## Background
Factories that move goods on wheeled carts need a low-profile autonomous mobile robot. It drives under a cart, couples to it and tows it away. With the towing equipment taken off, it carries a load on its own top. About 60 robots a year are planned.

## Goals
- Carry 500 kg, centred, at 1.5 m/s; tow a 500 kg cart at 0.7 m/s or more.
- Pull 700 N at the cart's socket. 700 N there, forward or backward, must not lift a wheel.
- Couple or uncouple within 6 s, and draw free against 300 N.
- Press a trapped hand with 100 N at most while coupling; free the cart by hand without power.
- Run 10 hours; recharge within 90 minutes.
- Stop within 1 m from full speed with 500 kg on top, and within 0.8 m when towing (reaction time apart).
- Detect people on all sides, in a plane no higher than 200 mm, to ISO 3691-4.
- Give access to battery and fuses with the towing equipment in place.

## Constraints
- At most 1000 mm wide, 1350 mm long and 200 kg; body and load surface at most 350 mm high. It turns on the spot within a 1.7 m circle.
- Cart: underside and socket mouth 480 mm above the floor. The socket takes a 20 mm pin and needs 30 mm of full-diameter engagement.
- Top equipment: four M6 threads on 530 x 346 mm.
- Charger: two sprung contacts, 70 mm apart and 80 mm above the floor, 30 A, on a head 200 mm wide that reaches out 60 mm.
- Floors: dry, sealed concrete, friction 0.6. Changes of slope up to 5% with every wheel on the floor; 25 mm ground clearance on the level.
- Indoors, dusty, 5 to 40 °C.
- People lean on the corners with up to 500 N.

---

**1. What the brief really asks: grip from a light robot**

Pulling 700 N at friction 0.6 needs 1170 N on the driven tyres. The mass limit leaves little room for ballast. Adding up the pieces gives 180 kg, and two ballast plates make it 195 kg, about 1910 N, so I work the loads with that. A good three fifths of the robot's weight must therefore reach the tyres while it pulls.

With 500 kg on top, the tyres must also stop 695 kg. The layout has to give them a share of the payload.

**2. Wheel layout: two driven wheels at mid-length, each on a bogie**

Driven wheels at mid-length let the robot turn on the spot. Its 900 x 1200 mm plan sweeps a 1.49 m circle.

- *Four fixed casters and spring-loaded drive wheels* lose. Matching the laden tyre load below takes 2440 N at the tyres, more than the empty robot's 1910 N, so the springs would lift it off its casters.
- *Bogies* win. Each gearbox is a rocker. Its wheel lies 275 mm behind the pivot and a front caster rides ahead on an arm. The rear casters are fixed to the frame.

With the casters trailing, the payload adds 4905 × 540/815 × 205/480 = 1390 N to the tyres' 1050 N at rest.

The pivot is 185 mm high. A 700 N pull on the raised pin, 516 mm up, takes 700 × 331/815 × 205/480 = 121 N off the tyres, but their own thrust at the floor, below the pivot, adds 700 × 185/480 = 270 N. That makes 1200 N. A spring presses each tail down with 190 N (8 N/mm × 24 mm). Two slotted nuts adjust it.

Two steel ballast plates, 300 x 160 x 20 mm and 7.5 kg each, fill the gaps between the tub and the gearboxes. Their middle lies 120 mm behind mid-length. Without them the tyres would lack 147 × 420/815 × 205/480 = 32 N, and a pull of 700 N would leave no grip in hand.

The rockers turn ±2.5°. At a crest under the tyres they turn through 1 − 275/815 = 0.66 of the slope change, so all six wheels follow about 6.6%.

**3. Drive train**

- Speed: 1.5 m/s on a 200 mm wheel is 143 rpm. Two helical stages, 85/17 × 68/17 = 20:1, bring the motor to 2865 of its 3000 rpm.
- Torque: 700 N needs 35 Nm a wheel. The motor's 2.4 Nm gives 48 Nm before losses, 45 Nm rated.
- Teeth: at 135 Nm peak the last gear carries 135/0.0528 = 2560 N on 24 mm of face. The gears are case-hardened 16MnCr5.
- Axle: 1220 N on the laden tyre loads the 6007 bearing with 1220 × 116/64 = 2.2 kN.
- Brake: 2.5 Nm on the rotor is 50 Nm at the wheel, 1000 N for both.

A bought planetary gearmotor would need a separate swinging arm. Here the two milled 6061 halves of the gearbox are the arm.

The caster arm is 15 mm S355, 86 mm wide. At the caster's full 2.94 kN, 235 mm ahead of the gearbox, it sees 691 Nm / 3225 mm³ = 214 N/mm² at the gearbox's edge, and slightly more through the front screw holes. S235 would be almost at yield.

**4. Casters under the sensing plane**

Two safety scanners hang head down at opposite corners and look through a slot 131 to 181 mm above the floor. The 75 mm twin-wheel casters are 96 mm high and fit below it. A 125 mm wheel would leave 6 mm for its swivel and mounting.

**5. Frame**

A folded 4 mm steel tub, 340 mm wide, is backbone and electrical box in one. Folded outriggers carry side beams and corner shelves. With 500 kg at mid-length, the bending moment at the motor windows is about 0.5 kNm. The 140 mm of wall above them would bear that alone at 19 N/mm².

Tabs and slots locate outriggers, shelves and side beams. Where a cover is screwed to two welded pieces, its holes are tapped after welding, from one template.

**6. Coupling: the spring lifts, the crank only draws down**

A crank that drove the pin both ways would press a trapped hand with 20 Nm / 32 mm = 625 N. So a spring raises the pin, with 82 N less 15 N of weight: 67 N at most. The crank's roller bears on an open ledge and only pulls down.

- Stroke 60 mm: the tip goes from 464 to 524 mm. That leaves 16 mm under the cart and 36 mm of full-diameter engagement.
- Drawing out against 300 N and the spring takes about 12 Nm of the gearmotor's 20 Nm.
- 700 N acts 60 mm above the post: 54 N/mm² in the 20 mm stainless pin.
- The 30 mm post would see 150 Nm / 1735 mm³ = 86 N/mm² at the plate by itself. Three gussets spread this into the 6 mm plate.
- Without power, a rod through a plugged hole pushes the pin down. A loose rod would have to be held there under the moving cart, so the hole is tapped M10 and four turns lock the rod in the tow plate. The rod comes with the robot: 8 mm thick below its thread, with its tip 93 mm under a 22 mm knob.

**7. Energy and safety circuit**

I estimate a mean draw of 180 W, so 10 hours need 1800 Wh, or 35 Ah at 51.2 V. The charger gives 45 Ah in 90 minutes. A 40 Ah battery lies between.

Scanners, stop buttons, wheel encoders and a two-channel pin switch report to the safety controller. Unless the pin is proven down, speed is held to 0.8 m/s, and a stop by scanner or button is a watched ramp of 0.5 m/s².

**8. Cables**

The servo drives' power leads run along the tub's right wall and most long signal leads along the left, in rings. Motor leads hang free for the rocker's travel. Sheet guards keep the side panels' leads off the tyres.

**9. Making, at 60 a year**

- Frame, brackets, deck: laser-cut and folded sheet, needing no special tools.
- Ballast: laser-cut 20 mm plate, tapped M6; one shape serves both sides.
- Release rod: turned from 22 mm steel bar, one for each robot.
- Covers: thermoformed ABS with 1.2° draft. Injection moulds of this size suit far larger numbers.
- Gearbox halves: milled in two hands. Shafts and gears serve both sides.
- Tyre: polyurethane moulded onto a turned aluminium core.
- Bezel, grille, charge block: printed nylon.
- Bought: motor kits, brakes, encoders, bearings, casters, gearmotor, battery, drives, switchgear, scanners, camera, computer.

**10. Assembly and service**

1. Weld, tap and coat the frame.
2. Mesh axle and layshaft with their bearings on, then close lid and case over them. The gears overlap each other's bearings, so neither shaft goes in alone.
3. Add motor, brake, encoder and wheel. Screw the ballast plates to the tub from within, then slide each drive onto its pivot pin; fit lug, caster arm, spring and wheel guard, then all four casters.
4. Fit end panels, switchgear, drive tray and battery.
5. Build up the corners; lay the harness and fit the side panels.
6. Screw down deck and hatch, then lower the complete towing module through the deck. Its plugs are reached through the hatch.

The hatch begins behind the tow plate. Six screws open it over battery and fuses.

**11. Check against the brief**

- 60 a year: the processes suit it; not costed.
- Size: met, 900 x 1200 mm, covers 300 mm high, turning circle 1.49 m.
- Mass: not shown yet, as the estimate of 195 kg with 15 kg of ballast leaves only 5 kg; to be weighed, and the ballast trimmed to keep the robot between 186 and 200 kg.
- 500 kg: met by calculation, for a centred load. About 1190 N on the deck's front edge lifts the tail; without the ballast 955 N would. The rockers' stops catch the tail 36 mm up, but it can drop back on a foot. A 500 kg load lifts it from 1190 × 250/4905 = 61 mm ahead of the pivots, so a locating frame must keep every load centred. It will take the towing module's four threads; its shape is still to be worked out with the buyer, from the loads. The load must stay within the deck's 756 x 1050 mm, less its cut corners, as the corner covers stand 3.5 mm above the rubber.
- 1.5 m/s with that load: the drives reach it, but the target is missed as built. The pin switch leaves with the towing module, so the safety controller holds 0.8 m/s. A coded plug in the switch's place is still to be designed: it must prove that the module is off, not merely unplugged.
- Towing speed: met, 0.8 m/s.
- 700 N pull: open, as the calculation passes only narrowly: 0.6 × 1200 = 720 N at 195 kg and friction 0.60, less the casters' rolling resistance. If that falls short, the spring nuts must load the tyres more, as far as the front casters allow. If the robot comes out lighter, it slips sooner, and under 183 kg it misses the 700 N; to be weighed and tested. Pushing a cart, the tyres slide at about 560 N.
- No wheel lifts at 700 N: likely by calculation at 195 kg, but by less than a tenth, so not proven. The worst case is a forward pull just after reversing, where the limit without ballast would be about 690 N. The ballast adds 147 × 360/755 × 275/540 = 36 N to the front casters, and each newton of pull takes 0.57 N off them, so the limit is 690 + 36/0.57 = 753 N. It is higher with the casters trailing, but falls below 700 N if the robot weighs less than 186 kg; to be weighed, ballasted if lighter, and tested.
- Coupling time and 300 N: met, 5 s and 12 of 20 Nm.
- Hand force: missed as built. The steady press is 67 N, but a pin held down and suddenly let go releases about 2.7 J, and a hand that stops it within 10 mm takes 2.7 J / 10 mm = 270 N on average. A damper on the yoke must slow it, yet let the pin rise within the 6 s; its rate and its room under the deck are still to be worked out.
- Release without power: missed as built, as the model has only the rod's hole. Even with the rod, a jammed socket must first be unloaded. The rod, screwed into the tow plate, holds the pin down against its spring until the cart is clear, with no hand under it.
- Socket, top equipment and charger: met. The pin engages 36 mm, with 30 needed; the M6 threads lie on 530 x 346 mm; the contacts, 70 mm apart and 80 mm up, lie 40 mm behind the corners' faces, within the head's 60 mm reach, and the corners leave it 348 mm.
- 10 hours: 2048 Wh / 180 W = 11.4 h with a new battery; to be tested. Below 1800/2048 = 88% of its capacity it must be replaced.
- Charging: 40 Ah / 30 A = 80 min; the taper at the end is to be tested.
- Laden stop: 0.78 m by the brakes alone, 1.5²/(2 × 1.44); the tyres hold 0.6 × (2440 − 1000 × 185/480) = 1230 N. Met by the brakes, but a scanner or button starts a ramp first. Its rate at 1.5 m/s must still be set, to 1.5²/2 = 1.13 m/s² or more.
- Towing stop: 0.8²/(2 × 0.5) = 0.64 m. Met on the ramp; the brakes alone would lock the wheels.
- Detection: plane below 181 mm, met, and all round, by two 275° scanners at opposite corners; ISO 3691-4 to be tested.
- Access: met, the hatch begins 2.5 mm behind the tow plate.
- Clearance: met, 31.7 mm under the screw heads on the level; about 22 mm remains on a 5% crest.
- Slope change: met, 6.6%.
- Dust and temperature: the fan blows in through a filter; the heat balance at 40 °C is to be worked out, then both are to be tested.
- 500 N on a corner: in doubt. A folded carrier stands under each cover, but 500 N on its tip gives 500 × 50/162 = 154 N/mm² in its 3 mm top, close to the 160 N/mm² at which 5052-H32 may yield. The top must be made thicker, then tested.

The damper, thicker carrier tops, locating frame, coded plug and release rod are not yet in the model that follows. I hold back its release for the damper and the carriers; the frame and the plug must be there before the robot carries loads, and the rod before it tows.

design.py (build123d, millimetres) builds the pieces and their assembly, and ends with product, the parts list, where each made piece names the folder of its shop programs. Part 1 of 4:

FILE: design.py
"""A 500 kg autonomous mobile robot with a towing module. x is across, -y is forward."""
import math
from functools import cache

from build123d import *


def grid(us, vs):
    return [(u, v) for u in us for v in vs]


def ring(d, count, start=0, centre=(0, 0)):
    return [(centre[0] + d / 2 * math.cos(a), centre[1] + d / 2 * math.sin(a)) for a in (math.radians(start + 360 * k / count) for k in range(count))]


# Outside
HALF_W, HALF_L = 450, 600
FLOOR, SLOT_LO, SLOT_HI, TOP = 35, 131, 181, 300  # ground clearance, scanner slot, top of the corner covers
SETBACK, BEVEL, CORNER_R = 40, 34, 10  # the panels lie back between the corners
END_X, SIDE_Y, SEAM = 172, 320, 2  # half an end panel, half a side panel, the gap to the corners
WAIST_X, WAIST_Y, WAIST_CUT = 370, 520, 77  # the back of the scanner slot
DECK_X, DECK_Y, DECK_CUT, DECK_TOP = 378, 525, 80, 296
STRIP_W, STRIP_GAP, STRIP_T, MAT_T, DECK_T = 80, 4, 5, 1.5, 6
SHELL, EDGE_R = 3, 5
DRAFT = 1.2  # degrees on the formed walls
BEZEL_W, BEZEL_H, BEZEL_Z = 152, 60, 238
CAMERA_W, CAMERA_H, CAMERA_D, CAMERA_PITCH = 124, 29, 26, 95
LENSES = (-47.5, -12, 7, 47.5)
LIGHT_Z, LIGHT_H, END_LIGHT, SIDE_LIGHT = 116, 10, 226, 500
SCANNER_AT, HOOD_LOW_D, HOOD_HIGH_D = (388, 538), 98, 76
CONTROLS = {"antenna": (-60, 224), "stop": (-140, 74), "switch": (190, 218), "start": (190, 265)}  # y, z on the left side
BUTTON_HOLE = 22.3  # IEC 60947-5-1
TOW_Y, TOW_W, TOW_L, TOW_T, TOW_SCREW_X, TOW_SCREW_Y = -300, 586, 420, 6, 265, 173
RIVETS, RIVET_D, RIVET_HEAD = [(432, 285), (432, 196), (220, 196)], 3, 6  # x, z on the front left cover
POST_D, POST_TOP, GUSSET_REACH, GUSSET_TOP, GUSSET_T = 30, 456, 152, 444, 5

# Frame
SHEET, TUB_T, TUB_X, FRAME_TOP, FLANGE = 3, 4, 170, DECK_TOP - DECK_T, 32
END_Y, CROSS_Y, RIGGER_X = WAIST_Y - SHELL, SIDE_Y - 1, WAIST_X - SHELL  # outer faces of end walls, outrigger webs and outrigger flanges
TUB_FLOOR, TUB_IN = FLOOR + TUB_T, TUB_X - TUB_T
CASTER_AT, CASTER_HOLES, CASTER_PLATE, CASTER_H, CASTER_D, CASTER_TRAIL = (280, 510), (80, 60), (100, 85), 96, 75, 30  # low enough to stand under the scanner slot
CASTER_SCREWS = [(CASTER_AT[0] + i * CASTER_HOLES[0] / 2, CASTER_AT[1] + j * CASTER_HOLES[1] / 2) for i in (-1, 1) for j in (-1, 1)]
SHELF_T, SHELF_X, CORNER_SHELF_T, RIB_X, RIB_END, RIB_H, CASTER_RIB_Y = 10, 355, 6, 345, 431, 30, 505
# Tabs and slots locate the welded pieces; all holes that two of them share a cover by are drilled and tapped after welding, from one template.
TAB, TAB_PLAY = 30, 0.2
RIGGER_TABS, SHELF_TABS, CASTER_TAB, BEAM_TAB, CHEEK_TAB = (80, 240), (360, 440), 465, 322, 255  # their middles, along the seams
CORNER_SHELF_Z, SLEEVE_D, SLEEVE_HOLE = SLOT_HI - SHELL - CORNER_SHELF_T, 12, 12.5  # steel sleeves carry the posts through the skirts
CORNER_PLATE_T, COVER_POST_L = 3, 95
PLATE_TOP = SLOT_HI + CORNER_PLATE_T
RECESS = PLATE_TOP + COVER_POST_L + SHELL  # the corner covers dip under the deck to this height
COVER_POSTS, DECK_POST = [(217, 380), (212, 485), (335, 362)], (322.5, 460)
POSTS = [*COVER_POSTS, DECK_POST]
# A folded carrier reaches over the scanner to the tip of each corner cover; its y runs inward from the scanner's axis.
CARRIER_T, CARRIER_HALF, CARRIER_FOOT_X, CARRIER_TIP, CARRIER_TOP, CARRIER_FOOT = 3, 60, 80, -70, (-16, 63), (115, 212)
CARRIER_SCREWS = grid((-71, 71), (200,))
END_BOSSES = [(x, z) for x in (-128, 128) for z in (75, 238)]
SIDE_SCREWS, SIDE_HOLE, SIDE_WASHER = grid((-296, 296), (85, 255)), 8, (5.3, 15, 2)  # the panel floats 1.5 each way under thick washers
CHARGE_W, CHARGE_H, CHARGE_Z, CONTACT_HOLE = 160, 40, 80, 24
BULKHEAD_Y, BEAM_X, BEAM_H, RIGGER_T, RIGGER_FLANGE = 326, (272, 375), 38, 5, 42
RIGGER_NOTCH = (103, 230)  # the drive slides in through the flange
LIFTING_AT, LIFTING_D = (225, 255), 25  # a hole for a shackle in each outrigger
HATCH_Y, HATCH_GAP, DECK_BEAM = -88, 1, (12, 30)  # behind the tow plate the deck is a hatch over battery, switchgear, fuses and plugs; a beam lies under the seam
DECK_SCREWS, HATCH_SCREWS = grid((-150, 150), (-485, -300, -115)), grid((-150, 150), (-60, 215, 485))
HAND_SLOTS, HAND_SLOT = grid((-222, 222), (220,)), (25, 80)  # over the wheel wells, where dirt falls through to the floor
WAY_D, WAY_Z, WAY_Y, BEAM_WAY_D = 50, 240, 186, 25  # the leads of a side panel pass a grommet in the side beam and another in the wall
WAYS = {-1: (-WAY_Y, WAY_Y, 420), 1: (-420, -WAY_Y, WAY_Y)}  # cable ways in the left and the right wall
RING_Y, RING_Z = (-236, 95, 280), 180  # cable rings on both walls
BALLAST_Y, BALLAST_Z, BALLAST_T, BALLAST_SCREWS = (-30, 270), (45, 205), 20, grid((0, 240), (75, 175))  # a plate outside each wall, clear of the rocker: 15 kg in all, for grip
GUARD_X, GUARD_Y, GUARD_LOW, GUARD_T, GUARD_TAB = (292, 358), 132, 45, 2, 15  # a guard round each drive wheel keeps the leads off its tyre
GUARD_SCREWS = grid((302, 340), (-GUARD_Y - 9, GUARD_Y + 9))
LEAD_RING, LEAD_RING_X, LEAD_RING_Z, ANTENNA_RING = (14, 12), 320, (130, 200), (105, 207)  # opening; places on the guard's ends, and on its face
STRIP_SCREW_Y = (-280, -95, 95, 280)
TOW_SCREWS = grid((-TOW_SCREW_X, TOW_SCREW_X), (-TOW_SCREW_Y, TOW_SCREW_Y))

# Wheel drives, drawn with x along the robot, y up and z as the distance from its middle plane
WHEEL_D, WHEEL_W, TRACK, CORE_D = 200, 50, 650, 184
AXLE_Z, WHEEL_IN = WHEEL_D / 2, (TRACK - WHEEL_W) / 2
HELIX, BACKLASH = 15, 0.16
FIRST, SECOND = (1, 17, 85), (1.5, 17, 68)  # module, teeth of the pinion, teeth of the gear: 20:1
LAY_Y = -SECOND[0] * (SECOND[1] + SECOND[2]) / 2 / math.cos(math.radians(HELIX))
MOTOR_Y = LAY_Y - FIRST[0] * (FIRST[1] + FIRST[2]) / 2 / math.cos(math.radians(HELIX))
# Each rocker is a bogie: its drive wheel lies behind the pivot and a front caster ahead of it, so the tyres take their share of any load.
# The pivot lies high and almost under the post, so that 700 N on the raised pin, either way, leaves all six wheels on the floor.
PIVOT_Y, PIVOT_Z, SPRING_Y, ROCK = -275, 185, 97, 2.5  # 12 mm each way at the wheel, and 9 the other way at the caster
LID_FACE, ROOM_IN, SPLIT, ROOM_OUT, CASE_FACE, SEAL_FACE = 196, 215, 240, 266, 282, 290
END_PLAY = 0.2
FIRST_FACE, SECOND_FACE = (222, 236), (239, 263)
SPRING_X, TAIL_Z, TAIL_T = (LID_FACE + SPLIT) / 2, 130, 20
SPRING_L, SPRING_D, SPRING_WIRE, SPRING_FREE, SPRING_COILS = 86, 40, 4, 110, 7  # 190 N each: the tyres bear 1050 N at rest, and 1200 N while they pull 700 N
SPRING_NUT, SPRING_PITCH, SPRING_ADJUST = (25, 38, 7), 1.5, 6  # two slotted nuts, DIN 981 KM5, set the preload and with it the load on the tyre
SPRING_TOP = TAIL_Z + TAIL_T / 2 + SPRING_L
CAP_Z = SPRING_TOP + 2 * SPRING_NUT[2] + SPRING_ADJUST
CAP_SCREWS, CAP_T = [(-31, 0), (31, 0)], 5
STOP_D, STOP_T, STOP_GAP = 26, 8, 16
LUG_X, LUG_T, SHIM_T, CHEEK_T, LUG_SPAN, LUG_Z = 293, 8, 1, 10, (-274, -214), (222, 277)
CHEEK_X, LUG_SCREWS = LUG_X - SHIM_T - CHEEK_T, [(-258, 238), (-258, 262), (-230, 250)]
ARM_T, ARM_SCREWS, ARM_TAP, ARM_WINDOW = 15, grid((218, 261), (-228, -288)), 26, (98, 27, 5)
ARM_TOP, NOSE_R = CASTER_H + ARM_T, 30  # the caster arm lies under the nose of the gearbox
MOTOR_WINDOW, GLAND_SLOT, SHIELD, SHIELD_SHIFT, SHIELD_T = 100, (124, 26, 6), (140, 118, 45), 7, 4  # a rubber shield on each motor covers its window in the tub

# Lift of the coupling pin, drawn about the post's axis
# A spring raises the pin and the crank only draws it down, so it yields to a hand or a missed socket, and can be pushed down without power.
# A rubber ring on the yoke ends the stroke at the post's foot; the crank runs on past it, so a pin that springs up doesn't strike the cam follower.
STROKE, OVERRUN, CRANK_Z, PIN_D, PIN_TIP = 60, 4, 223, 20, POST_TOP + 8
YOKE_Z, YOKE_H, YOKE_BACK = CRANK_Z - STROKE / 2, 32, 24
THROW, BUFFER_D, BUFFER_T = (STROKE + OVERRUN) / 2, 28, 8
POST_FOOT = YOKE_Z + YOKE_H / 2 + BUFFER_T + STROKE
CRANK_Y, CRANK_T, BRACKET_Y, BRACKET_T, BRACKET_FOOT, GUIDE_X, SENSOR_X = YOKE_BACK + 3, 12, 48, 5, 100, -44, -58
BRACKET_X, BRACKET_LOW, BRACKET_TABS = (-98, 72), 165, (-60, 40)
PIN_SPRING_D, PIN_SPRING_WIRE, PIN_SPRING_FREE, PIN_SPRING_COILS = 20, 1.8, 187, 25  # 82 N with the pin down and 39 N with it up, on 15 N of weight
PIN_SPRING_L = YOKE_Z - YOKE_H / 2 - BRACKET_FOOT - BRACKET_T
RELEASE_AT, RELEASE_D = (-28, 15), 10  # under this plug, behind a gusset, a rod pushes the yoke down and frees the cart; an M10 thread holds it there
GEARMOTOR_SCREWS = ring(65, 4, 45, (0, CRANK_Z))
SENSOR_LAP, SENSOR_GAP = 4, 1.2  # each switch sees the yoke over the last 4 mm of the stroke
SENSORS = grid((SENSOR_X,), (YOKE_Z - YOKE_H / 2 + SENSOR_LAP, YOKE_Z + STROKE + YOKE_H / 2 - SENSOR_LAP))
SAFE_SWITCH, SAFE_SWITCH_D, SAFE_SWITCH_GAP = (-80, YOKE_Z - YOKE_H / 2 + 6), 12, 2  # both its channels are on only while the pin is down

# Electrics
BATTERY_Y, BATTERY, BATTERY_SCREWS = 170, (264, 250, 190), grid((-100, 100), (-135, 135))
RUNNER_T, RUNNER_SCREW_Y = 12, (-90, 90)
TRAY_Z, TRAY_T, TRAY_POSTS = TUB_FLOOR + 130, 3, [(-125, -181), (125, -181), (-127, 10), (18, -45)]
TRAY_TOP = TRAY_Z + TRAY_T
SERVOS, SERVO_SCREWS = grid((50, 84, 118), (-105,)), [(0, -62), (0, 62)]  # lift, left wheel, right wheel
BOARD_AT, BOARD, BOARD_T, BOARD_POST = (-68, -50), (100, 130), 1.6, 12
BOARD_SCREWS = grid((-45, 45), (-60, 0, 60))
IMU_AT, IMU_SCREWS = (-95, -152), [(0, -25), (0, 25)]
COMPUTER_AT, COMPUTER_SCREWS = (-62, -420), grid((-50, 50), (-72, 72))
ROUTER_AT, ROUTER_SCREWS = (110, -420), [(0, -52), (0, 52)]
SPEAKER_AT, SPEAKER_SCREWS, SOUND_HOLE = (0, (SLOT_LO + SLOT_HI) / 2), [(-34, 0), (34, 0)], 10  # on the rear wall, behind the slot
POWER_RAIL_AT, POWER_RAIL_SCREWS, SAFETY_AT, SAFETY_RAIL_SCREWS = (0, 415), grid((-115, 0, 115), (0,)), (48, -420), grid((-15, 15), (0,))
RESISTORS, RESISTOR_SCREWS, CHOPPER_AT, CHOPPER_SCREWS = grid((25, 100), (349,)), [(-30, 0), (30, 0)], (-78, 349), [(-47, 0), (47, 0)]
FOOT_T = 4
RAIL_H = 7.5  # EN 60715 top-hat rail, 35 wide
FAN_SCREWS = grid((-25, 25), (BEZEL_Z - 25, BEZEL_Z + 25))
BEZEL_SCREWS = grid((-CAMERA_PITCH / 2, CAMERA_PITCH / 2), (BEZEL_Z,))
CONTACTS, CHARGE_SCREWS, CHARGE_SOCKET = grid((-35, 35), (CHARGE_Z,)), grid((-68, 68), (CHARGE_Z,)), [(0, CHARGE_Z)]
LIGHT_BOARD, LIGHT_SCREW_X, LIGHT_PLUG_X, SIDE_BOARDS = (224, 16), 106, 88, (-125, 125)

CLEAR = {3: 3.4, 4: 4.5, 5: 5.5, 6: 6.6, 8: 9, 10: 11}  # ISO 273
PITCH = {3: 0.5, 4: 0.7, 5: 0.8, 6: 1, 8: 1.25, 10: 1.5, 12: 1.75}
UP, DOWN = (Align.CENTER, Align.CENTER, Align.MIN), (Align.CENTER, Align.CENTER, Align.MAX)
BOTH, CENTRE, LEAD_IN = (-1, 1), [(0, 0)], 0.5
EDGE_BREAK = 0.3  # on both faces of deck, hatch, tow plate and gearbox halves; they are drawn square


def level(z):
    return Plane.XY.offset(z)


def across(x):
    """The plane at that x, with y and z as its axes."""
    return Plane.YZ.offset(x)


def facing(y):
    """The plane at that y, with x and z as its axes; its normal is -y."""
    return Plane.XZ.offset(-y)


def outline(points, plane=Plane.XY, inset=0):
    """A sketch through corners (u, v), or (u, v, radius) where they are rounded."""
    corners = [p[:2] for p in points]
    if sum(a[0] * b[1] - a[1] * b[0] for a, b in zip(corners, corners[1:] + corners[:1])) < 0:
        corners.reverse()
    with BuildSketch(plane) as sketch:
        Polygon(*corners, align=None)
        for u, v, radius in (p for p in points if len(p) == 3):
            fillet(sketch.vertices().sort_by_distance((u, v, 0))[0], radius)
        if inset:
            offset(amount=-inset, kind=Kind.INTERSECTION)
    return sketch.sketch


def pad(plane, spots, width, height, radius=0):
    """A sketch of equal rectangles or slots."""
    with BuildSketch(plane) as sketch:
        with Locations(*spots):
            if 2 * radius >= width == height:
                Circle(width / 2)
            elif 2 * radius >= min(width, height):
                SlotOverall(max(width, height), min(width, height), rotation=0 if width > height else 90)
            elif radius:
                RectangleRounded(width, height, radius)
            else:
                Rectangle(width, height)
    return sketch.sketch


def discs(plane, spots, d):
    with BuildSketch(plane) as sketch:
        with Locations(*spots):
            Circle(d / 2)
    return sketch.sketch


def pierce(sketch, reach=12):
    """Cuts the sketch through the wall that it lies on."""
    extrude(sketch, amount=reach, both=True, mode=Mode.SUBTRACT)


def moved_to(centre, spots):
    return [(centre[0] + u, centre[1] + v) for u, v in spots]


def edges_at(part, z):
    return part.edges().filter_by(lambda e: abs(e.bounding_box().min.Z - z) < 0.01 and abs(e.bounding_box().max.Z - z) < 0.01)


def handed(spots, hand):
    return [(u, hand * v) for u, v in spots]


def other_hand(piece, about=Plane.YZ):
    with BuildPart() as part:
        add(piece)
        mirror(about=about, mode=Mode.REPLACE)
    return part.part


@cache
def hole_tool(*corners):
    with BuildPart() as tool:
        revolve(outline(list(corners), Plane.XZ), Axis.Z)
    return tool.part


def sink(plane, spots, *corners):
    """Sinks holes of that half section (r, z) into the face; z counts along the plane's normal."""
    tool = hole_tool(*corners)
    with Locations(*on(plane, spots)):
        add(tool, mode=Mode.SUBTRACT)


def tapped(plane, spots, size, depth):
    """Blind tapped holes, drilled three pitches deeper."""
    core, drilled = (size - PITCH[size]) / 2, depth + 3 * PITCH[size]
    sink(plane, spots, (0, 0), (size / 2, 0), (size / 2, -depth), (core, -depth), (core, -drilled), (0, -drilled - 0.6 * core))


def seat(plane, spots, d, depth):
    """A bored seat with a lead-in."""
    sink(plane, spots, (0, 0), (d / 2 + LEAD_IN, 0), (d / 2, -LEAD_IN), (d / 2, -depth), (0, -depth))


def countersunk(plane, spots, size):
    """For ISO 10642 heads."""
    head, r = 1.12 * size + 0.1, CLEAR[size] / 2
    sink(plane, spots, (0, 0), (head, 0), (r, r - head), (r, -20), (0, -20))


def on(plane, spots):
    """Places on a face, z along its normal."""
    return [plane.location * Pos(u, v) for u, v in spots]


def under(plane, spots):
    """Places on a face, z against its normal."""
    return [place * Rot(180, 0, 0) for place in on(plane, spots)]


def steps(sizes, way=1):
    """Corners (r, z) of a turned outside (way 1) or bore (way -1), given as z, diameter, z, diameter ... z. Its edges get lead-ins."""
    zs, rs, corners = sizes[0::2], [d / 2 for d in sizes[1::2]], []
    for k, r in enumerate(rs):
        lead = [LEAD_IN if r and (not 0 <= j < len(rs) or way * (r - rs[j]) > 2 * LEAD_IN) else 0 for j in (k - 1, k + 1)]
        corners += [(r - way * lead[0], zs[k]), (r, zs[k] + lead[0]), (r, zs[k + 1] - lead[1]), (r - way * lead[1], zs[k + 1])]
    return list(dict.fromkeys(corners))


def turned(outside, bore=None):
    """The half section of a turned piece."""
    return outline(steps(outside) + steps(bore or (outside[0], 0, outside[-1]), -1)[::-1], Plane.XZ)


def hexagon(plane, flats):
    with BuildSketch(plane) as sketch:
        RegularPolygon(flats / 2, 6, major_radius=False)
    return sketch.sketch


def block(x0, x1, y0, y1, z0, z1, radius=0, mode=Mode.ADD):
    extrude(pad(level(z0), [((x0 + x1) / 2, (y0 + y1) / 2)], x1 - x0, y1 - y0, radius), amount=z1 - z0, mode=mode)


def folded(path, thickness, radius, plane):
    """The section of a sheet folded at right angles; the sheet lies to the left of path."""
    ways = [Vector(b[0] - a[0], b[1] - a[1]).normalized() for a, b in zip(path, path[1:])]
    left = [Vector(-w.Y, w.X) * thickness for w in ways]
    shifts = [left[0], *(a + b for a, b in zip(left, left[1:])), left[-1]]
    inside = [(u + s.X, v + s.Y) for (u, v), s in zip(path, shifts)]
    outer = [a.cross(b).Z > 0 for a, b in zip(ways, ways[1:])]
    near = [(*p, radius + thickness * out) for p, out in zip(path[1:-1], outer)]
    far = [(*p, radius + thickness * (not out)) for p, out in zip(inside[1:-1], outer)]
    return outline([path[0], *near, path[-1], inside[-1], *far[::-1], inside[0]], plane)


def slots(plane, spots, width, height):
    """For tabs of that section."""
    pierce(pad(plane, spots, width + TAB_PLAY, height + TAB_PLAY))


# ---------------------------------------------------------------- Covers: thermoformed ABS
RUN_ON = 8  # the forming tools run on past the trimmed edges
HOLLOW_R = 4  # where the sheet is drawn into a corner
CORNER_X, CORNER_Y = END_X + SEAM, SIDE_Y + SEAM
TOOL_X, TOOL_Y = CORNER_X - 50, CORNER_Y - 50
STEP = SETBACK * (1 + RUN_ON / BEVEL)
CORNER_PLAN = [(TOOL_X, TOOL_Y, 20), (HALF_W - STEP, TOOL_Y, 20), (HALF_W - STEP, CORNER_Y - RUN_ON, 6), (HALF_W, CORNER_Y + BEVEL, CORNER_R),
               (HALF_W, HALF_L, CORNER_R), (CORNER_X + BEVEL, HALF_L, CORNER_R), (CORNER_X - RUN_ON, HALF_L - STEP, 6), (TOOL_X, HALF_L - STEP, 20)]


def octant(x, y, cut, radius, back):
    """A quarter of the waist or of the deck, with its corner cut off."""
    return [(TOOL_X + back, TOOL_Y + back, radius), (x, TOOL_Y + back, radius), (x, y - cut, radius), (x - cut, y, radius), (TOOL_X + back, y, radius)]


@cache
def cover_body(inset):
    """The upper corner as a solid, less inset all round."""
    with BuildPart() as recess:
        extrude(outline(octant(DECK_X + 1.5, DECK_Y + 1.5, DECK_CUT + 1, 10, 25), level(RECESS - inset), -inset), amount=40, taper=-DRAFT)
        fillet(edges_at(recess, RECESS - inset), HOLLOW_R + inset)
    with BuildPart() as part:
        extrude(outline(CORNER_PLAN, level(SLOT_HI), inset), amount=TOP - SLOT_HI - inset, taper=DRAFT)
        add(recess.part, mode=Mode.SUBTRACT)
        fillet(edges_at(part, TOP - inset), EDGE_R - inset)
    return part.part


@cache
def skirt_body(inset):
    """The lower corner with its piece of the waist as a solid, less inset all round."""
    with BuildPart() as part:
        extrude(outline(CORNER_PLAN, level(FLOOR), inset), amount=SLOT_LO - FLOOR - inset, taper=DRAFT)
        fillet(edges_at(part, SLOT_LO - inset), EDGE_R - inset)
        extrude(outline(octant(WAIST_X, WAIST_Y, WAIST_CUT, 8, 25), level(SLOT_LO - inset), inset), amount=SLOT_HI - SLOT_LO, taper=DRAFT)
        shelf = part.faces().filter_by(Axis.Z).sort_by(Axis.Z)[1]
        fillet(shelf.inner_wires()[0].edges(), HOLLOW_R + inset)
        fillet(edges_at(part, SLOT_HI - inset), EDGE_R - 1 - inset)
    return part.part


def trim_corner():
    with Locations((CORNER_X, CORNER_Y, 0)):
        Box(HALF_W, HALF_L, 2 * TOP, align=Align.MIN, mode=Mode.INTERSECT)


@cache
def corner_cover():
    with BuildPart() as part:
        add(cover_body(0))
        add(cover_body(SHELL), mode=Mode.SUBTRACT)
        trim_corner()
        pierce(discs(level(RECESS), COVER_POSTS, CLEAR[6]))
        pierce(discs(level(RECESS), [DECK_POST], 18))
    return part.part


COVER_FACE = Plane((0, HALF_L, SLOT_HI), (-1, 0, 0), (0, math.cos(math.radians(DRAFT)), math.sin(math.radians(DRAFT))))
RIVET_SPOTS = [(-x, z - SLOT_HI) for x, z in RIVETS]


def make_corner_cover_a():
    with BuildPart() as part:
        add(corner_cover())
        pierce(discs(COVER_FACE, RIVET_SPOTS, RIVET_D), SHELL + 1)
    return part.part


def make_corner_cover_b():
    return other_hand(corner_cover())


SCANNER_PLACE = Pos(*SCANNER_AT) * Rot(0, 0, 135)  # its -y looks out over the corner
SCANNER_FEET = [(-32, 100), (32, 100), (0, 140)]  # three levelling screws stand in the frame
LEVELLERS, HOLD_DOWNS = ([tuple((SCANNER_PLACE * Pos(*p)).position)[:2] for p in spots] for spots in (SCANNER_FEET, CARRIER_SCREWS))
SLEEVES = POSTS + HOLD_DOWNS


@cache
def make_corner_skirt_a():
    with BuildPart() as part:
        add(skirt_body(0))
        add(skirt_body(SHELL), mode=Mode.SUBTRACT)
        trim_corner()
        pierce(discs(level(SLOT_HI), SLEEVES, SLEEVE_HOLE))
    return part.part


def make_corner_skirt_b():
    with BuildPart() as part:
        add(make_corner_skirt_a())
        pierce(discs(level(SLOT_HI), LEVELLERS, SLEEVE_HOLE))
    return other_hand(part.part)


PANEL_DEPTH = {"end": HALF_L - SETBACK - DECK_Y - 1.5, "side": HALF_W - SETBACK - DECK_X - 1.5}  # the top rim ends beside the deck


@cache
def panel_body(half, inset):
    """A panel as a solid along x, its face on y = 0 and looking to -y, less inset all round."""
    lean, back = math.tan(math.radians(DRAFT)) * SETBACK, SETBACK + 20
    section = [(back, FLOOR - lean), (0, FLOOR, EDGE_R), (0, SLOT_LO - lean, EDGE_R), (SETBACK, SLOT_LO, 2), (SETBACK, SLOT_HI, 2),
               (0, SLOT_HI + lean, EDGE_R), (0, DECK_TOP - lean, EDGE_R), (back, DECK_TOP)]
    with BuildPart() as part:
        extrude(outline(section, Plane.YZ, inset), amount=half + 20, both=True)
    return part.part


def panel_shell(half, rim):
    with BuildPart() as part:
        add(panel_body(half, 0))
        add(panel_body(half, SHELL), mode=Mode.SUBTRACT)
        Box(2 * half, 2 * (SETBACK + SHELL), 4 * TOP, mode=Mode.INTERSECT)
        with Locations((0, rim, TOP - 20)):
            Box(2 * half, SETBACK, 40, align=(Align.CENTER, Align.MIN, Align.MIN), mode=Mode.SUBTRACT)
    return part.part


WINDOW_PLAY, WINDOW_R = 1, 3
SPOT_FACE, SEATS = 0.5, {"antenna": 65, "stop": 31, "switch": 49, "start": 30}


@cache
def make_front_panel():
    with BuildPart() as part:
        add(panel_shell(END_X, PANEL_DEPTH["end"]))
        pierce(pad(facing(0), [(0, BEZEL_Z)], BEZEL_W + WINDOW_PLAY, BEZEL_H + WINDOW_PLAY, WINDOW_R))
        pierce(pad(facing(0), [(0, LIGHT_Z)], END_LIGHT, LIGHT_H, WINDOW_R))
    return part.part


def make_rear_panel():
    with BuildPart() as part:
        add(make_front_panel())
        pierce(pad(facing(0), [(0, CHARGE_Z)], CHARGE_W + WINDOW_PLAY, CHARGE_H + WINDOW_PLAY, WINDOW_R))
        pierce(discs(facing(SETBACK), moved_to(SPEAKER_AT, CENTRE + ring(28, 6) + SPEAKER_SCREWS), SOUND_HOLE))
    return part.part


def make_side_panel():
    """Its x is the robot's -y on the left side."""
    with BuildPart() as part:
        add(panel_shell(SIDE_Y, PANEL_DEPTH["side"]))
        pierce(pad(facing(0), [(0, LIGHT_Z)], SIDE_LIGHT, LIGHT_H, WINDOW_R))
        pierce(discs(facing(0), [(-y, z) for y, z in CONTROLS.values()], BUTTON_HOLE))
        pierce(discs(facing(0), SIDE_SCREWS, SIDE_HOLE))
        for name, (y, z) in CONTROLS.items():  # flat seats, hidden under the controls
            pierce(pad(facing(0), [(-y, z)], SEATS[name], SEATS[name], 4 if name == "switch" else SEATS[name]), SPOT_FACE)
        pierce(discs(facing(0), SIDE_SCREWS, SIDE_WASHER[1] + SIDE_HOLE - 5), SPOT_FACE)
    return part.part


PANEL_BOSS = (SHELL, 24, SHELL + 4, 14, SETBACK + SHELL)


def make_panel_boss():
    """Bonded inside an end panel, which is screwed from within."""
    with BuildPart() as part:
        revolve(turned(PANEL_BOSS), Axis.Z)
        tapped(level(PANEL_BOSS[-1]), CENTRE, 5, 14)
    return part.part


SIDE_BOSS = (SHELL, 16, SETBACK + SHELL), (SHELL, SIDE_HOLE, SETBACK + SHELL)


def make_side_boss():
    return plain(SIDE_BOSS)


@cache
def make_corner_plate():
    """Closes the corner cover from below."""
    with BuildPart() as part:
        extrude(outline(CORNER_PLAN, level(SLOT_HI), SHELL + 0.5), amount=CORNER_PLATE_T)
        trim_corner()
        pierce(discs(level(SLOT_HI), SLEEVES, 7))
        pierce(pad(level(SLOT_HI), [(270, 420)], 64, 104, 20))
    return part.part


def make_cover_carrier():
    """Its top lies under the cover's corner, its legs pass the scanner, and its feet are screwed through to the corner shelf."""
    (front, back), (toe, heel), top, foot = CARRIER_TOP, CARRIER_FOOT, TOP - SHELL, PLATE_TOP + CARRIER_T
    half, flat = [(CARRIER_FOOT_X, foot), (CARRIER_HALF, foot), (CARRIER_HALF, top)], CARRIER_HALF - 2 * CARRIER_T
    with BuildPart() as part:
        extrude(folded(half + [(-u, v) for u, v in half[::-1]], CARRIER_T, CARRIER_T, facing(heel)), amount=heel - front)
        extrude(outline([(front, top), (back, top), (back, RECESS - 10, 8), (heel, foot + 20, 5), (heel, PLATE_TOP), (toe, PLATE_TOP), (toe, foot + 12, 8), (front, top - 40, 8)], Plane.YZ),
                amount=CARRIER_FOOT_X, both=True, mode=Mode.INTERSECT)
        extrude(outline([(-flat, front), (0, CARRIER_TIP, 10), (flat, front)], level(top)), amount=-CARRIER_T)
        pierce(discs(level(foot), CARRIER_SCREWS, CLEAR[6]), CARRIER_T)
    return part.part


SCANNER_BACK, SCANNER_FOOT, SCANNER_FOOT_T, SCANNER_SCREWS = 50, 191, 4, grid((-28, 28), (215, 255))


def make_scanner_plate():
    with BuildPart() as part:
        add(make_corner_plate())
        pierce(discs(level(SLOT_HI), [SCANNER_AT], HOOD_LOW_D + 3))
        pierce(discs(level(SLOT_HI), LEVELLERS, SLEEVE_HOLE))
    return other_hand(part.part)


def make_scanner_bracket():
    """Its foot stands between nuts, clear of the covers; the deck post passes through it."""
    with BuildPart() as part:
        extrude(folded([(SCANNER_BACK, 266), (SCANNER_BACK, SCANNER_FOOT), (SCANNER_FEET[-1][1] + 10, SCANNER_FOOT)], SCANNER_FOOT_T, SCANNER_FOOT_T, Plane.YZ), amount=40, both=True)
        pierce(discs(facing(SCANNER_BACK), SCANNER_SCREWS, CLEAR[5]))
        pierce(pad(facing(SCANNER_BACK), [(0, 235)], 30, 44, 8))
        pierce(discs(level(SCANNER_FOOT), SCANNER_FEET, CLEAR[6]))
        pierce(pad(level(SCANNER_FOOT), [(0, 101.5)], 40, 20, 10))
    return part.part


DIFFUSER_BACK, DIFFUSER_RIM, LED_ROOM = 12, 10, (196, 10, 8)


def diffuser(length, boards):
    """Its face is on z = 0; the nose fills the panel's slot, the light boards close its back."""
    with BuildPart() as part:
        extrude(pad(Plane.XY, CENTRE, length - 0.6, LIGHT_H - 0.6, WINDOW_R), amount=SHELL)
        extrude(pad(level(SHELL), CENTRE, length + 2 * DIFFUSER_RIM, LIGHT_BOARD[1], 2), amount=DIFFUSER_BACK - SHELL)
        extrude(pad(level(DIFFUSER_BACK), grid(boards, (0,)), *LED_ROOM[:2], 4.5), amount=-LED_ROOM[2], mode=Mode.SUBTRACT)
        tapped(level(DIFFUSER_BACK), light_screws(boards), 3, 7.5)
    return part.part


def light_screws(boards):
    return [(x + s * LIGHT_SCREW_X, 0) for x in boards for s in BOTH]


def make_end_diffuser():
    return diffuser(END_LIGHT, (0,))


def make_side_diffuser():
    return diffuser(SIDE_LIGHT, SIDE_BOARDS)


INSERT_DEPTH = SETBACK + SHELL - 1  # bezel, grille and charge block stand on the end wall, 1 behind the panel's face
CAMERA_FACE = INSERT_DEPTH - 1


def make_camera_bezel():
    """Its back is on z = 0."""
    screws = [(x, 0) for x, _ in BEZEL_SCREWS]
    floor = CAMERA_FACE - CAMERA_D
    with BuildPart() as part:
        extrude(pad(Plane.XY, CENTRE, BEZEL_W, BEZEL_H, WINDOW_R), amount=INSERT_DEPTH)
        extrude(pad(Plane.XY, CENTRE, BEZEL_W - 6, BEZEL_H - 6, 2), amount=INSERT_DEPTH - 3, mode=Mode.SUBTRACT)
        extrude(pad(level(floor - 3), CENTRE, CAMERA_W + 6, CAMERA_H + 6, 18), amount=INSERT_DEPTH - floor + 2)
        extrude(discs(Plane.XY, screws, 14), amount=floor - 2)
        extrude(pad(level(floor), CENTRE, CAMERA_W + 1, CAMERA_H + 1, 15), amount=INSERT_DEPTH, mode=Mode.SUBTRACT)
        pierce(discs(Plane.XY, screws, CLEAR[4]), floor + 1)
        pierce(pad(level(floor), CENTRE, 24, 14, 3), 4)
    return part.part


INSERT_L, FILTER_T = 8, 15
FILTER_Z = INSERT_DEPTH - 3 - FILTER_T


def make_vent_grille():
    screws = [(x, 0) for x, _ in BEZEL_SCREWS]
    with BuildPart() as part:
        extrude(pad(Plane.XY, CENTRE, BEZEL_W, BEZEL_H, WINDOW_R), amount=INSERT_DEPTH)
        extrude(pad(Plane.XY, CENTRE, BEZEL_W - 4, BEZEL_H - 4, 2), amount=INSERT_DEPTH - 3, mode=Mode.SUBTRACT)
        pierce(pad(level(INSERT_DEPTH), grid((0,), range(-21, 22, 7)), BEZEL_W - 16, 4, 2), 4)
        extrude(discs(Plane.XY, screws, 12), amount=INSERT_DEPTH)
        extrude(discs(Plane.XY, screws, 16), amount=FILTER_Z)
        extrude(discs(Plane.XY, screws, 5), amount=INSERT_L + 2, mode=Mode.SUBTRACT)
    return part.part


def make_filter_mat():
    """Open-cell foam, pushed over the collars of the grille's bosses."""
    with BuildPart() as part:
        extrude(pad(Plane.XY, CENTRE, BEZEL_W - 4, BEZEL_H - 4, 2), amount=FILTER_T)
        pierce(discs(Plane.XY, [(x, 0) for x, _ in BEZEL_SCREWS], 11.6), FILTER_T)
    return part.part


CHARGE_WALL, CHARGE_SEAT = INSERT_DEPTH - 7, INSERT_DEPTH - 4
CONTACT, CONTACT_FLATS, CONTACT_TAP = (-18, 11.8, CHARGE_SEAT, 30, INSERT_DEPTH + 1), 27, 15  # its stem ends inside the tub
CLIP_Z, CLIP_GROOVE, CLIP_T = -10, (10, 1.25), 1.2  # DIN 6799 10
TERMINAL_T, TERMINAL_BARREL, TERMINAL_L, DISC_SPRING_T = 1.6, (4.5, 7.6, 9), 20, 1.5


def contact_heads(plane, spots, play):
    with BuildSketch(plane) as sketch:
        with Locations(*spots):
            Circle((CONTACT[3] + play) / 2)
        Rectangle(CHARGE_W, CONTACT_FLATS + play, mode=Mode.INTERSECT)
    return sketch.sketch


def make_charge_block():
    """Its two sleeves lead the contacts through the steel wall."""
    contacts, screws = [(x, 0) for x, _ in CONTACTS], [(x, 0) for x, _ in CHARGE_SCREWS]
    with BuildPart() as part:
        extrude(pad(Plane.XY, CENTRE, CHARGE_W, CHARGE_H, WINDOW_R), amount=INSERT_DEPTH)
        extrude(pad(Plane.XY, CENTRE, CHARGE_W - 6, CHARGE_H - 6, 2), amount=CHARGE_WALL, mode=Mode.SUBTRACT)
        extrude(discs(level(CLIP_Z + 0.2), contacts, CONTACT_HOLE - 1), amount=CHARGE_WALL - CLIP_Z)
        extrude(discs(Plane.XY, screws, 12), amount=INSERT_DEPTH - 6)
        extrude(discs(Plane.XY, screws, 5), amount=INSERT_L + 2, mode=Mode.SUBTRACT)
        extrude(contact_heads(level(CHARGE_SEAT), contacts, 0.6), amount=INSERT_DEPTH, mode=Mode.SUBTRACT)
        extrude(discs(level(CHARGE_SEAT), CENTRE, 30.6), amount=INSERT_DEPTH, mode=Mode.SUBTRACT)
        pierce(discs(level(CHARGE_SEAT), contacts, CONTACT[1] + 0.4), CHARGE_SEAT - CLIP_Z)
        pierce(discs(level(CHARGE_SEAT), CENTRE, BUTTON_HOLE))
    return part.part


def make_charge_contact():
    """A clip holds it in the block and its flats keep it from turning; the terminal is screwed on the copper alone."""
    with BuildPart() as part:
        revolve(turned(CONTACT), Axis.Z)
        extrude(contact_heads(level(CONTACT[0]), CENTRE, 0), amount=CONTACT[-1] - CONTACT[0], mode=Mode.INTERSECT)
        add(tube(CLIP_GROOVE[0], CONTACT[3], CLIP_GROOVE[1], CLIP_Z - CLIP_GROOVE[1]), mode=Mode.SUBTRACT)
        tapped(-level(CONTACT[0]), CENTRE, 6, CONTACT_TAP)
    return part.part


# ---------------------------------------------------------------- Frame: laser-cut, folded and welded steel
def make_tub():
    lip = TUB_X - FLANGE
    with BuildPart() as part:
        extrude(folded([(-lip, FRAME_TOP), (-TUB_X, FRAME_TOP), (-TUB_X, FLOOR), (TUB_X, FLOOR), (TUB_X, FRAME_TOP), (lip, FRAME_TOP)], TUB_T, TUB_T, Plane.XZ),
                amount=END_Y - SHEET, both=True)
        pierce(discs(Plane.YZ, [(MOTOR_Y, AXLE_Z)], MOTOR_WINDOW), HALF_W)
        pierce(pad(Plane.YZ, [(MOTOR_Y + SHIELD_SHIFT, AXLE_Z)], *GLAND_SLOT), HALF_W)
        pierce(discs(Plane.YZ, [(PIVOT_Y, PIVOT_Z)], 16.2), HALF_W)
        for s in BOTH:
            wall = across(s * TUB_X)
            pierce(discs(wall, grid(WAYS[s], (WAY_Z,)), WAY_D))
            slots(wall, grid([j * (CROSS_Y - RIGGER_T / 2) for j in BOTH], RIGGER_TABS), RIGGER_T, TAB)
            slots(wall, [(j * y, CORNER_SHELF_Z + CORNER_SHELF_T / 2) for j in BOTH for y in SHELF_TABS], TAB, CORNER_SHELF_T)
            slots(wall, [(CASTER_TAB, CASTER_H + SHELF_T / 2)], TAB, SHELF_T)
        pierce(discs(Plane.YZ, grid(RING_Y, (RING_Z,)), 4), HALF_W)
        pierce(discs(Plane.YZ, BALLAST_SCREWS, CLEAR[6]), HALF_W)
        pierce(discs(level(FRAME_TOP), DECK_SCREWS + HATCH_SCREWS, 6.4))  # clinch nuts
        pierce(discs(level(FLOOR), TRAY_POSTS, CLEAR[5]))
        pierce(discs(level(FLOOR), FLOOR_SCREWS + RAIL_SCREWS, 4))
        pierce(discs(level(FLOOR), RUNNER_SCREWS, CLEAR[6]))
    return part.part


FLOOR_SCREWS = (moved_to(COMPUTER_AT, COMPUTER_SCREWS) + moved_to(ROUTER_AT, ROUTER_SCREWS) + moved_to(CHOPPER_AT, CHOPPER_SCREWS)
                + [p for at in RESISTORS for p in moved_to(at, RESISTOR_SCREWS)])
RAIL_SCREWS = moved_to(POWER_RAIL_AT, POWER_RAIL_SCREWS) + moved_to(SAFETY_AT, SAFETY_RAIL_SCREWS)
RUNNER_SCREWS = moved_to((0, BATTERY_Y), grid((BATTERY_SCREWS[0][0], BATTERY_SCREWS[-1][0]), RUNNER_SCREW_Y))


GROMMETS, GROMMET_D = grid((-LIGHT_PLUG_X, LIGHT_PLUG_X), (LIGHT_Z,)), 18


def make_end_wall():
    with BuildPart() as part:
        extrude(pad(Plane.XY, [(0, (FLOOR + FRAME_TOP) / 2)], 2 * TUB_X, FRAME_TOP - FLOOR, 2 * TUB_T), amount=SHEET)
        pierce(discs(Plane.XY, [(0, BEZEL_Z)], 56))
        pierce(discs(Plane.XY, [SPEAKER_AT], 44))
        pierce(discs(Plane.XY, FAN_SCREWS + moved_to(SPEAKER_AT, SPEAKER_SCREWS), 3))
        pierce(discs(Plane.XY, BEZEL_SCREWS + CHARGE_SCREWS, CLEAR[4]))
        pierce(discs(Plane.XY, END_BOSSES, CLEAR[5]))
        pierce(discs(Plane.XY, CONTACTS, CONTACT_HOLE))
        pierce(discs(Plane.XY, GROMMETS + CHARGE_SOCKET, GROMMET_D))
    return part.part


def make_bulkhead():
    x, low, high, cut = TUB_IN, TUB_FLOOR, FRAME_TOP - TUB_T, 8
    half = [(x - cut, low), (x, low + cut), (x, high - cut), (x - cut, high)]
    with BuildPart() as part:
        extrude(outline(half + [(-u, v) for u, v in half[::-1]]), amount=TUB_T)
        pierce(pad(Plane.XY, [(0, 212)], 2 * x - 8, 112, 8))
        pierce(pad(Plane.XY, grid((-80, 80), (95,)), 110, 50, 20))
    return part.part


def make_deck_beam():
    """Its ends reach under the tub's lips; its top is on y = 0."""
    (thick, high), lip = DECK_BEAM, TUB_X - FLANGE - 1
    half = [(lip, 0), (lip, -TUB_T), (TUB_IN - 6, -TUB_T), (TUB_IN, -TUB_T - 6), (TUB_IN, -high)]
    with BuildPart() as part:
        extrude(outline(half + [(-u, v) for u, v in half[::-1]]), amount=thick)
    return part.part


@cache
def make_outrigger_a():
    with BuildPart() as part:
        extrude(folded([(RIGGER_X, CROSS_Y - RIGGER_FLANGE), (RIGGER_X, CROSS_Y), (TUB_X, CROSS_Y)], RIGGER_T, RIGGER_T, level(FLOOR + 5)), amount=FRAME_TOP - FLOOR - 5)
        for z0, z1 in (RIGGER_NOTCH, (FRAME_TOP - 12, FRAME_TOP)):
            block(SHELF_X, RIGGER_X, 0, CROSS_Y, z0, z1, mode=Mode.SUBTRACT)
        extrude(pad(facing(CROSS_Y), grid((TUB_X - TUB_T / 2,), RIGGER_TABS), TUB_T, TAB), amount=RIGGER_T)
        pierce(pad(facing(CROSS_Y), [(BEAM_TAB, FRAME_TOP)], TAB + TAB_PLAY, 2 * RIGGER_T))
        slots(facing(CROSS_Y), [(CHEEK_X + CHEEK_T / 2, CHEEK_TAB)], CHEEK_T, TAB)
        pierce(discs(across(RIGGER_X), SIDE_SCREWS, 5))
        pierce(pad(facing(CROSS_Y), [((LID_FACE + CASE_FACE) / 2, CASTER_H + ARM_T / 2)], *ARM_WINDOW))  # the caster arm swings in the front ones
        pierce(discs(facing(CROSS_Y), [LIFTING_AT], LIFTING_D))
    return part.part


def make_outrigger_b():
    return other_hand(make_outrigger_a())


def make_side_beam():
    """Its tabs drop into the outriggers' notches; two eyes in its web carry the side panel's leads."""
    with BuildPart() as part:
        extrude(folded([(BEAM_X[1], FRAME_TOP), (BEAM_X[0], FRAME_TOP), (BEAM_X[0], FRAME_TOP - BEAM_H)], RIGGER_T, RIGGER_T, Plane.XZ), amount=CROSS_Y - RIGGER_T, both=True)
        extrude(pad(level(FRAME_TOP), [(BEAM_TAB, 0)], TAB, 2 * CROSS_Y), amount=-RIGGER_T)
        extrude(pad(across(BEAM_X[0]), grid((-WAY_Y, WAY_Y), (WAY_Z + 8,)), 42, 58, 21), amount=RIGGER_T)
        pierce(discs(across(BEAM_X[0]), grid((-WAY_Y, WAY_Y), (WAY_Z,)), BEAM_WAY_D))
        pierce(discs(level(FRAME_TOP), grid(DECK_POST[:1], STRIP_SCREW_Y), 5))
        pierce(discs(level(FRAME_TOP), GUARD_SCREWS, 4))
    return part.part


CASTER_EDGES = [(at - size / 2, at + size / 2) for at, size in zip(CASTER_AT, CASTER_PLATE)]


def make_caster_shelf():
    """A rear caster is screwed up into it; a levelling screw and its driver pass its larger hole."""
    (x0, x1), (y0, y1) = CASTER_EDGES
    with BuildPart() as part:
        extrude(outline([(TUB_X, CASTER_TAB - TAB), (x0, y0 - 2, 20), (x1 + 2, y0 - 2, 10), (x1 + 2, y1, 10), (x0 - 2, y1, 10), (TUB_X, END_Y - SHEET)]), amount=SHELF_T)
        extrude(pad(Plane.XY, [(TUB_X - TUB_T / 2, CASTER_TAB)], TUB_T, TAB), amount=SHELF_T)
        pierce(discs(Plane.XY, CASTER_SCREWS, 8))
        pierce(discs(Plane.XY, LEVELLERS[1:2], SLEEVE_HOLE))
    return part.part


def make_caster_rib():
    """On a caster shelf, from the tub's corner."""
    low, end = CASTER_H + SHELF_T, CASTER_EDGES[0][1] - 10
    with BuildPart() as part:
        extrude(outline([(TUB_X, low), (end, low), (end, low + 6), (TUB_X + 10, low + 50), (TUB_X, low + 50)]), amount=CORNER_SHELF_T)
    return part.part


def make_corner_shelf():
    """Carries skirt, posts, cover carrier and scanner."""
    with BuildPart() as part:
        extrude(outline([(TUB_X, CROSS_Y), (SHELF_X, CROSS_Y), (SHELF_X, 447, 8), (298, 504, 8), (200, 504, 8), (TUB_X, 470)]), amount=CORNER_SHELF_T)
        extrude(pad(Plane.XY, grid((TUB_X - TUB_T / 2,), SHELF_TABS), TUB_T, TAB), amount=CORNER_SHELF_T)
        pierce(discs(Plane.XY, SLEEVES + LEVELLERS, 6))
        pierce(discs(Plane.XY, [(268, 392)], 76))
    return part.part


def make_shelf_rib():
    """Under a corner shelf, from the outrigger."""
    with BuildPart() as part:
        block(CROSS_Y, RIB_END, CORNER_SHELF_Z - RIB_H, CORNER_SHELF_Z, 0, CORNER_SHELF_T)
    return part.part


def make_pivot_cheek():
    """Hangs from side beam and front outrigger, over the gearbox's nose, and holds the pivot lug."""
    y, top = RIGGER_T - CROSS_Y, FRAME_TOP - RIGGER_T
    with BuildPart() as part:
        extrude(outline([(y, LUG_Z[0]), (LUG_SPAN[1], LUG_Z[0], 6), (LUG_SPAN[1], top), (y, top)]), amount=CHEEK_T)
        extrude(pad(Plane.XY, [(y - RIGGER_T / 2, CHEEK_TAB)], RIGGER_T, TAB), amount=CHEEK_T)
        pierce(discs(Plane.XY, LUG_SCREWS, 10))
    return part.part


def make_wheel_guard():
    """Hangs under the side beam, round the tyre's front, back and outside."""
    (x0, x1), top = GUARD_X, FRAME_TOP - RIGGER_T
    with BuildPart() as part:
        extrude(folded([(x0, -GUARD_Y), (x1, -GUARD_Y), (x1, GUARD_Y), (x0, GUARD_Y)], GUARD_T, GUARD_T, level(GUARD_LOW)), amount=top - GUARD_LOW - 6)
        for path in ([(GUARD_Y + GUARD_TAB, top), (GUARD_Y - GUARD_T, top), (GUARD_Y - GUARD_T, top - 10)], [(GUARD_T - GUARD_Y, top - 10), (GUARD_T - GUARD_Y, top), (-GUARD_Y - GUARD_TAB, top)]):
            extrude(folded(path, GUARD_T, GUARD_T, across(x0)), amount=x1 - x0 - 8)
        pierce(discs(level(top), GUARD_SCREWS, CLEAR[4]))
        pierce(discs(Plane.XZ, grid((LEAD_RING_X,), LEAD_RING_Z), 5.4), GUARD_Y)
        pierce(discs(across(x1), [ANTENNA_RING], 5.4))
    return part.part

def make_ballast_plate():
    """Its threads go right through, so that it serves both sides; the larger hole clears the screw of a cable ring."""
    with BuildPart() as part:
        block(*BALLAST_Y, *BALLAST_Z, 0, BALLAST_T, 5)
        pierce(discs(Plane.XY, BALLAST_SCREWS, 6), BALLAST_T)
        pierce(discs(Plane.XY, [(RING_Y[1], RING_Z)], 8), BALLAST_T)
    return part.part


def make_spring_bracket():
    """About the spring's axis, the web's top on z = 0."""
    with BuildPart() as part:
        extrude(folded([(-38, 35), (-38, -SHEET), (38, -SHEET), (38, 35)], SHEET, SHEET, across(TUB_X - SPRING_X)), amount=SPRING_X - TUB_X + 46)
        pierce(outline([(-25, 35), (46, 16), (46, 35)], Plane.XZ), 40)
        pierce(discs(Plane.XY, CENTRE, SPRING_D + 4))
        pierce(discs(Plane.XY, CAP_SCREWS, 8.7))
    return part.part


DECK_POST_SIZE, STUD_L = (14, FRAME_TOP - PLATE_TOP), 15
DECK_POST_STUD = (-STUD_L, 6, -2.5, 4.5, 0)  # M6, with a relief


def make_deck_post():
    with BuildPart() as part:
        extrude(hexagon(Plane.XY, DECK_POST_SIZE[0]), amount=DECK_POST_SIZE[1])
        extrude(discs(Plane.XY, CENTRE, DECK_POST_STUD[3]), amount=DECK_POST_STUD[2])
        revolve(outline([(0, -STUD_L), (2.3, -STUD_L), (3, 0.7 - STUD_L), (3, DECK_POST_STUD[2]), (0, DECK_POST_STUD[2])], Plane.XZ), Axis.Z)
        tapped(level(DECK_POST_SIZE[1]), CENTRE, 5, 12)
    return part.part


def make_battery_runner():
    with BuildPart() as part:
        extrude(pad(Plane.XY, CENTRE, 30, 2 * BATTERY_SCREWS[-1][1] + 28, 5), amount=RUNNER_T)
        pierce(discs(Plane.XY, grid((0,), RUNNER_SCREW_Y), 6), RUNNER_T)
        pierce(discs(Plane.XY, [(0, y) for _, y in BATTERY_SCREWS[:2]], 8), RUNNER_T)
    return part.part


def make_drive_tray():
    with BuildPart() as part:
        extrude(outline([(x, y, 5) for x, y in ((-134, -190), (134, -190), (134, -34), (-14, -34), (-14, 20), (-134, 20))]), amount=TRAY_T)
        pierce(discs(Plane.XY, TRAY_POSTS, CLEAR[5]))
        pierce(discs(Plane.XY, TRAY_NUTS, 5.4))
        pierce(discs(Plane.XY, moved_to(BOARD_AT, BOARD_SCREWS), 4.2))
    return part.part


TRAY_NUTS = [p for at in SERVOS for p in moved_to(at, SERVO_SCREWS)] + moved_to(IMU_AT, IMU_SCREWS)


# ---------------------------------------------------------------- Deck
DECK_HALF = DECK_X - STRIP_W - STRIP_GAP


def make_deck():
    with BuildPart() as part:
        block(-DECK_HALF, DECK_HALF, -DECK_Y, HATCH_Y - HATCH_GAP / 2, 0, DECK_T, 3)
        pierce(pad(Plane.XY, [(0, TOW_Y + 56)], 212, 156, 16))  # the lift drops through
        pierce(discs(Plane.XY, moved_to((0, TOW_Y), TOW_SCREWS), 8.7))
        countersunk(level(DECK_T), DECK_SCREWS, 5)
    return part.part


def make_hatch():
    with BuildPart() as part:
        block(-DECK_HALF, DECK_HALF, HATCH_Y + HATCH_GAP / 2, DECK_Y, 0, DECK_T, 3)
        countersunk(level(DECK_T), HATCH_SCREWS, 5)
        pierce(pad(Plane.XY, HAND_SLOTS, *HAND_SLOT, HAND_SLOT[0] / 2))
    return part.part


STRIP_PLAN = [(DECK_X - STRIP_W, -DECK_Y, 2), (DECK_X, DECK_CUT - DECK_Y, 8), (DECK_X, DECK_Y - DECK_CUT, 8), (DECK_X - STRIP_W, DECK_Y, 2)]
STRIP_SCREWS = grid(DECK_POST[:1], (-DECK_POST[1], *STRIP_SCREW_Y, DECK_POST[1]))


def make_deck_strip():
    with BuildPart() as part:
        extrude(outline(STRIP_PLAN), amount=STRIP_T)
        countersunk(level(STRIP_T), STRIP_SCREWS, 5)
    return part.part


def make_deck_mat():
    with BuildPart() as part:
        extrude(outline(STRIP_PLAN), amount=MAT_T)
        pierce(discs(Plane.XY, STRIP_SCREWS, 12))
    return part.part


# ---------------------------------------------------------------- Towing module
def make_tow_plate():
    with BuildPart() as part:
        extrude(pad(Plane.XY, CENTRE, TOW_W, TOW_L, 4), amount=TOW_T)
        pierce(discs(Plane.XY, CENTRE, POST_D + 0.2))
        pierce(discs(Plane.XY, TOW_SCREWS, CLEAR[6]))
        slots(Plane.XY, grid(BRACKET_TABS, (BRACKET_Y + BRACKET_T / 2,)), TAB, BRACKET_T)  # behind the gussets
        pierce(discs(Plane.XY, [RELEASE_AT], RELEASE_D))
    return part.part


BUSH = (PIN_D, 23, 20)  # ISO 3547 wrapped bush
POST = (POST_FOOT, POST_D, POST_TOP)
POST_BORE = (POST_FOOT, BUSH[1], POST_TOP)  # reamed through after welding


def make_post():
    with BuildPart() as part:
        revolve(turned(POST, POST_BORE), Axis.Z)
    return part.part


def make_gusset():
    """From the post's axis and the plate's top; the gaps lie between the stitch welds."""
    r, top, gap = POST_D / 2, GUSSET_TOP - DECK_TOP - TOW_T, 1.5
    with BuildPart() as part:
        extrude(outline([(r + 12, 0), (GUSSET_REACH, 0), (GUSSET_REACH, 3), (r + 3, top), (r, top), (r, 12)]), amount=GUSSET_T)
        pierce(pad(Plane.XY, [(88, 0)], 50, 2 * gap, gap))
        pierce(pad(Plane.XY, [(r, 72)], 2 * gap, 48, gap))
    return part.part


def make_lift_bracket():
    """Two tabs locate it in the tow plate and its flange keeps it square; its foot seats the guide rod and the pin's spring."""
    (x0, x1), back = BRACKET_X, BRACKET_Y + BRACKET_T
    with BuildPart() as part:
        extrude(folded([(x0, BRACKET_Y), (x1, BRACKET_Y), (x1, BRACKET_Y + 32)], BRACKET_T, BRACKET_T, level(BRACKET_LOW)), amount=DECK_TOP - BRACKET_LOW)
        extrude(folded([(-16, BRACKET_FOOT), (back, BRACKET_FOOT), (back, BRACKET_LOW)], BRACKET_T, BRACKET_T, across(GUIDE_X)), amount=20, both=True)
        extrude(pad(level(DECK_TOP), grid(BRACKET_TABS, (BRACKET_Y + BRACKET_T / 2,)), TAB, BRACKET_T), amount=TOW_T)
        pierce(discs(facing(BRACKET_Y), [(0, CRANK_Z)], 30))
        pierce(discs(facing(BRACKET_Y), GEARMOTOR_SCREWS, CLEAR[6]))
        pierce(discs(facing(BRACKET_Y), SENSORS, 8))
        pierce(discs(facing(BRACKET_Y), [SAFE_SWITCH], SAFE_SWITCH_D))
        pierce(discs(level(BRACKET_FOOT), [(GUIDE_X, 0)], CLEAR[6]))
    return part.part


YOKE_TOP, PIN_SPIGOT = YOKE_Z + YOKE_H / 2, (14, 14)
PIN_SECTION = steps((YOKE_TOP - PIN_SPIGOT[1] + 1, PIN_SPIGOT[0] - 0.04, YOKE_TOP, PIN_D - 0.05, PIN_TIP))[:-2] + [((PIN_D - 0.05) / 2, PIN_TIP - 8), (6, PIN_TIP)]


def make_coupling_pin():
    with BuildPart() as part:
        revolve(outline([(0, PIN_SECTION[0][1]), *PIN_SECTION, (0, PIN_TIP)], Plane.XZ), Axis.Z)
        tapped(-level(PIN_SECTION[0][1]), CENTRE, 8, 18)
    return part.part


YOKE_X, YOKE_FRONT, GUIDE_D, FOLLOWER_D = (-90, 44), -14, 14, 16
YOKE_PLAN = [(YOKE_X[0], YOKE_BACK), (YOKE_X[0], 14), (-58, YOKE_FRONT), (14, YOKE_FRONT), (YOKE_X[1], 2), (YOKE_X[1], YOKE_BACK)]
LEDGE, LEDGE_Z = [(-17, 12, 8), (YOKE_X[1] + 10, 12), (YOKE_X[1] + 10, YOKE_BACK + 10), (-17, YOKE_BACK + 10)], CRANK_Z - THROW - FOLLOWER_D / 2
GUIDE_SLOT = (GUIDE_D + 3, GUIDE_D + 0.6)  # the rod only keeps the yoke from turning: the post alone guides it


def make_yoke():
    """The cam follower rolls on its ledge, and lifts off it if the pin is held down."""
    with BuildPart() as part:
        extrude(outline(YOKE_PLAN, level(YOKE_TOP)), amount=-YOKE_H)
        extrude(outline(LEDGE, level(LEDGE_Z)), amount=YOKE_H, mode=Mode.SUBTRACT)
        seat(level(YOKE_TOP), CENTRE, *PIN_SPIGOT)
        pierce(discs(level(YOKE_Z), CENTRE, CLEAR[8]), YOKE_H)
        pierce(pad(level(YOKE_Z), [(GUIDE_X, 0)], *GUIDE_SLOT, GUIDE_SLOT[1] / 2), YOKE_H)
    return part.part


def make_pin_spring():  # its coils are drawn as their envelope
    return tube(PIN_SPRING_D - 2 * PIN_SPRING_WIRE, PIN_SPRING_D, PIN_SPRING_L)


def make_pin_buffer():
    """70 Shore A; it grips the pin and lies on the yoke."""
    return tube(PIN_D - 0.3, BUFFER_D, BUFFER_T)


GUIDE_ROD = (BRACKET_FOOT + BRACKET_T, GUIDE_D, YOKE_TOP + STROKE + OVERRUN + 1)


def make_guide_rod():
    with BuildPart() as part:
        revolve(turned(GUIDE_ROD), Axis.Z)
        tapped(-level(GUIDE_ROD[0]), CENTRE, 6, 15)
    return part.part
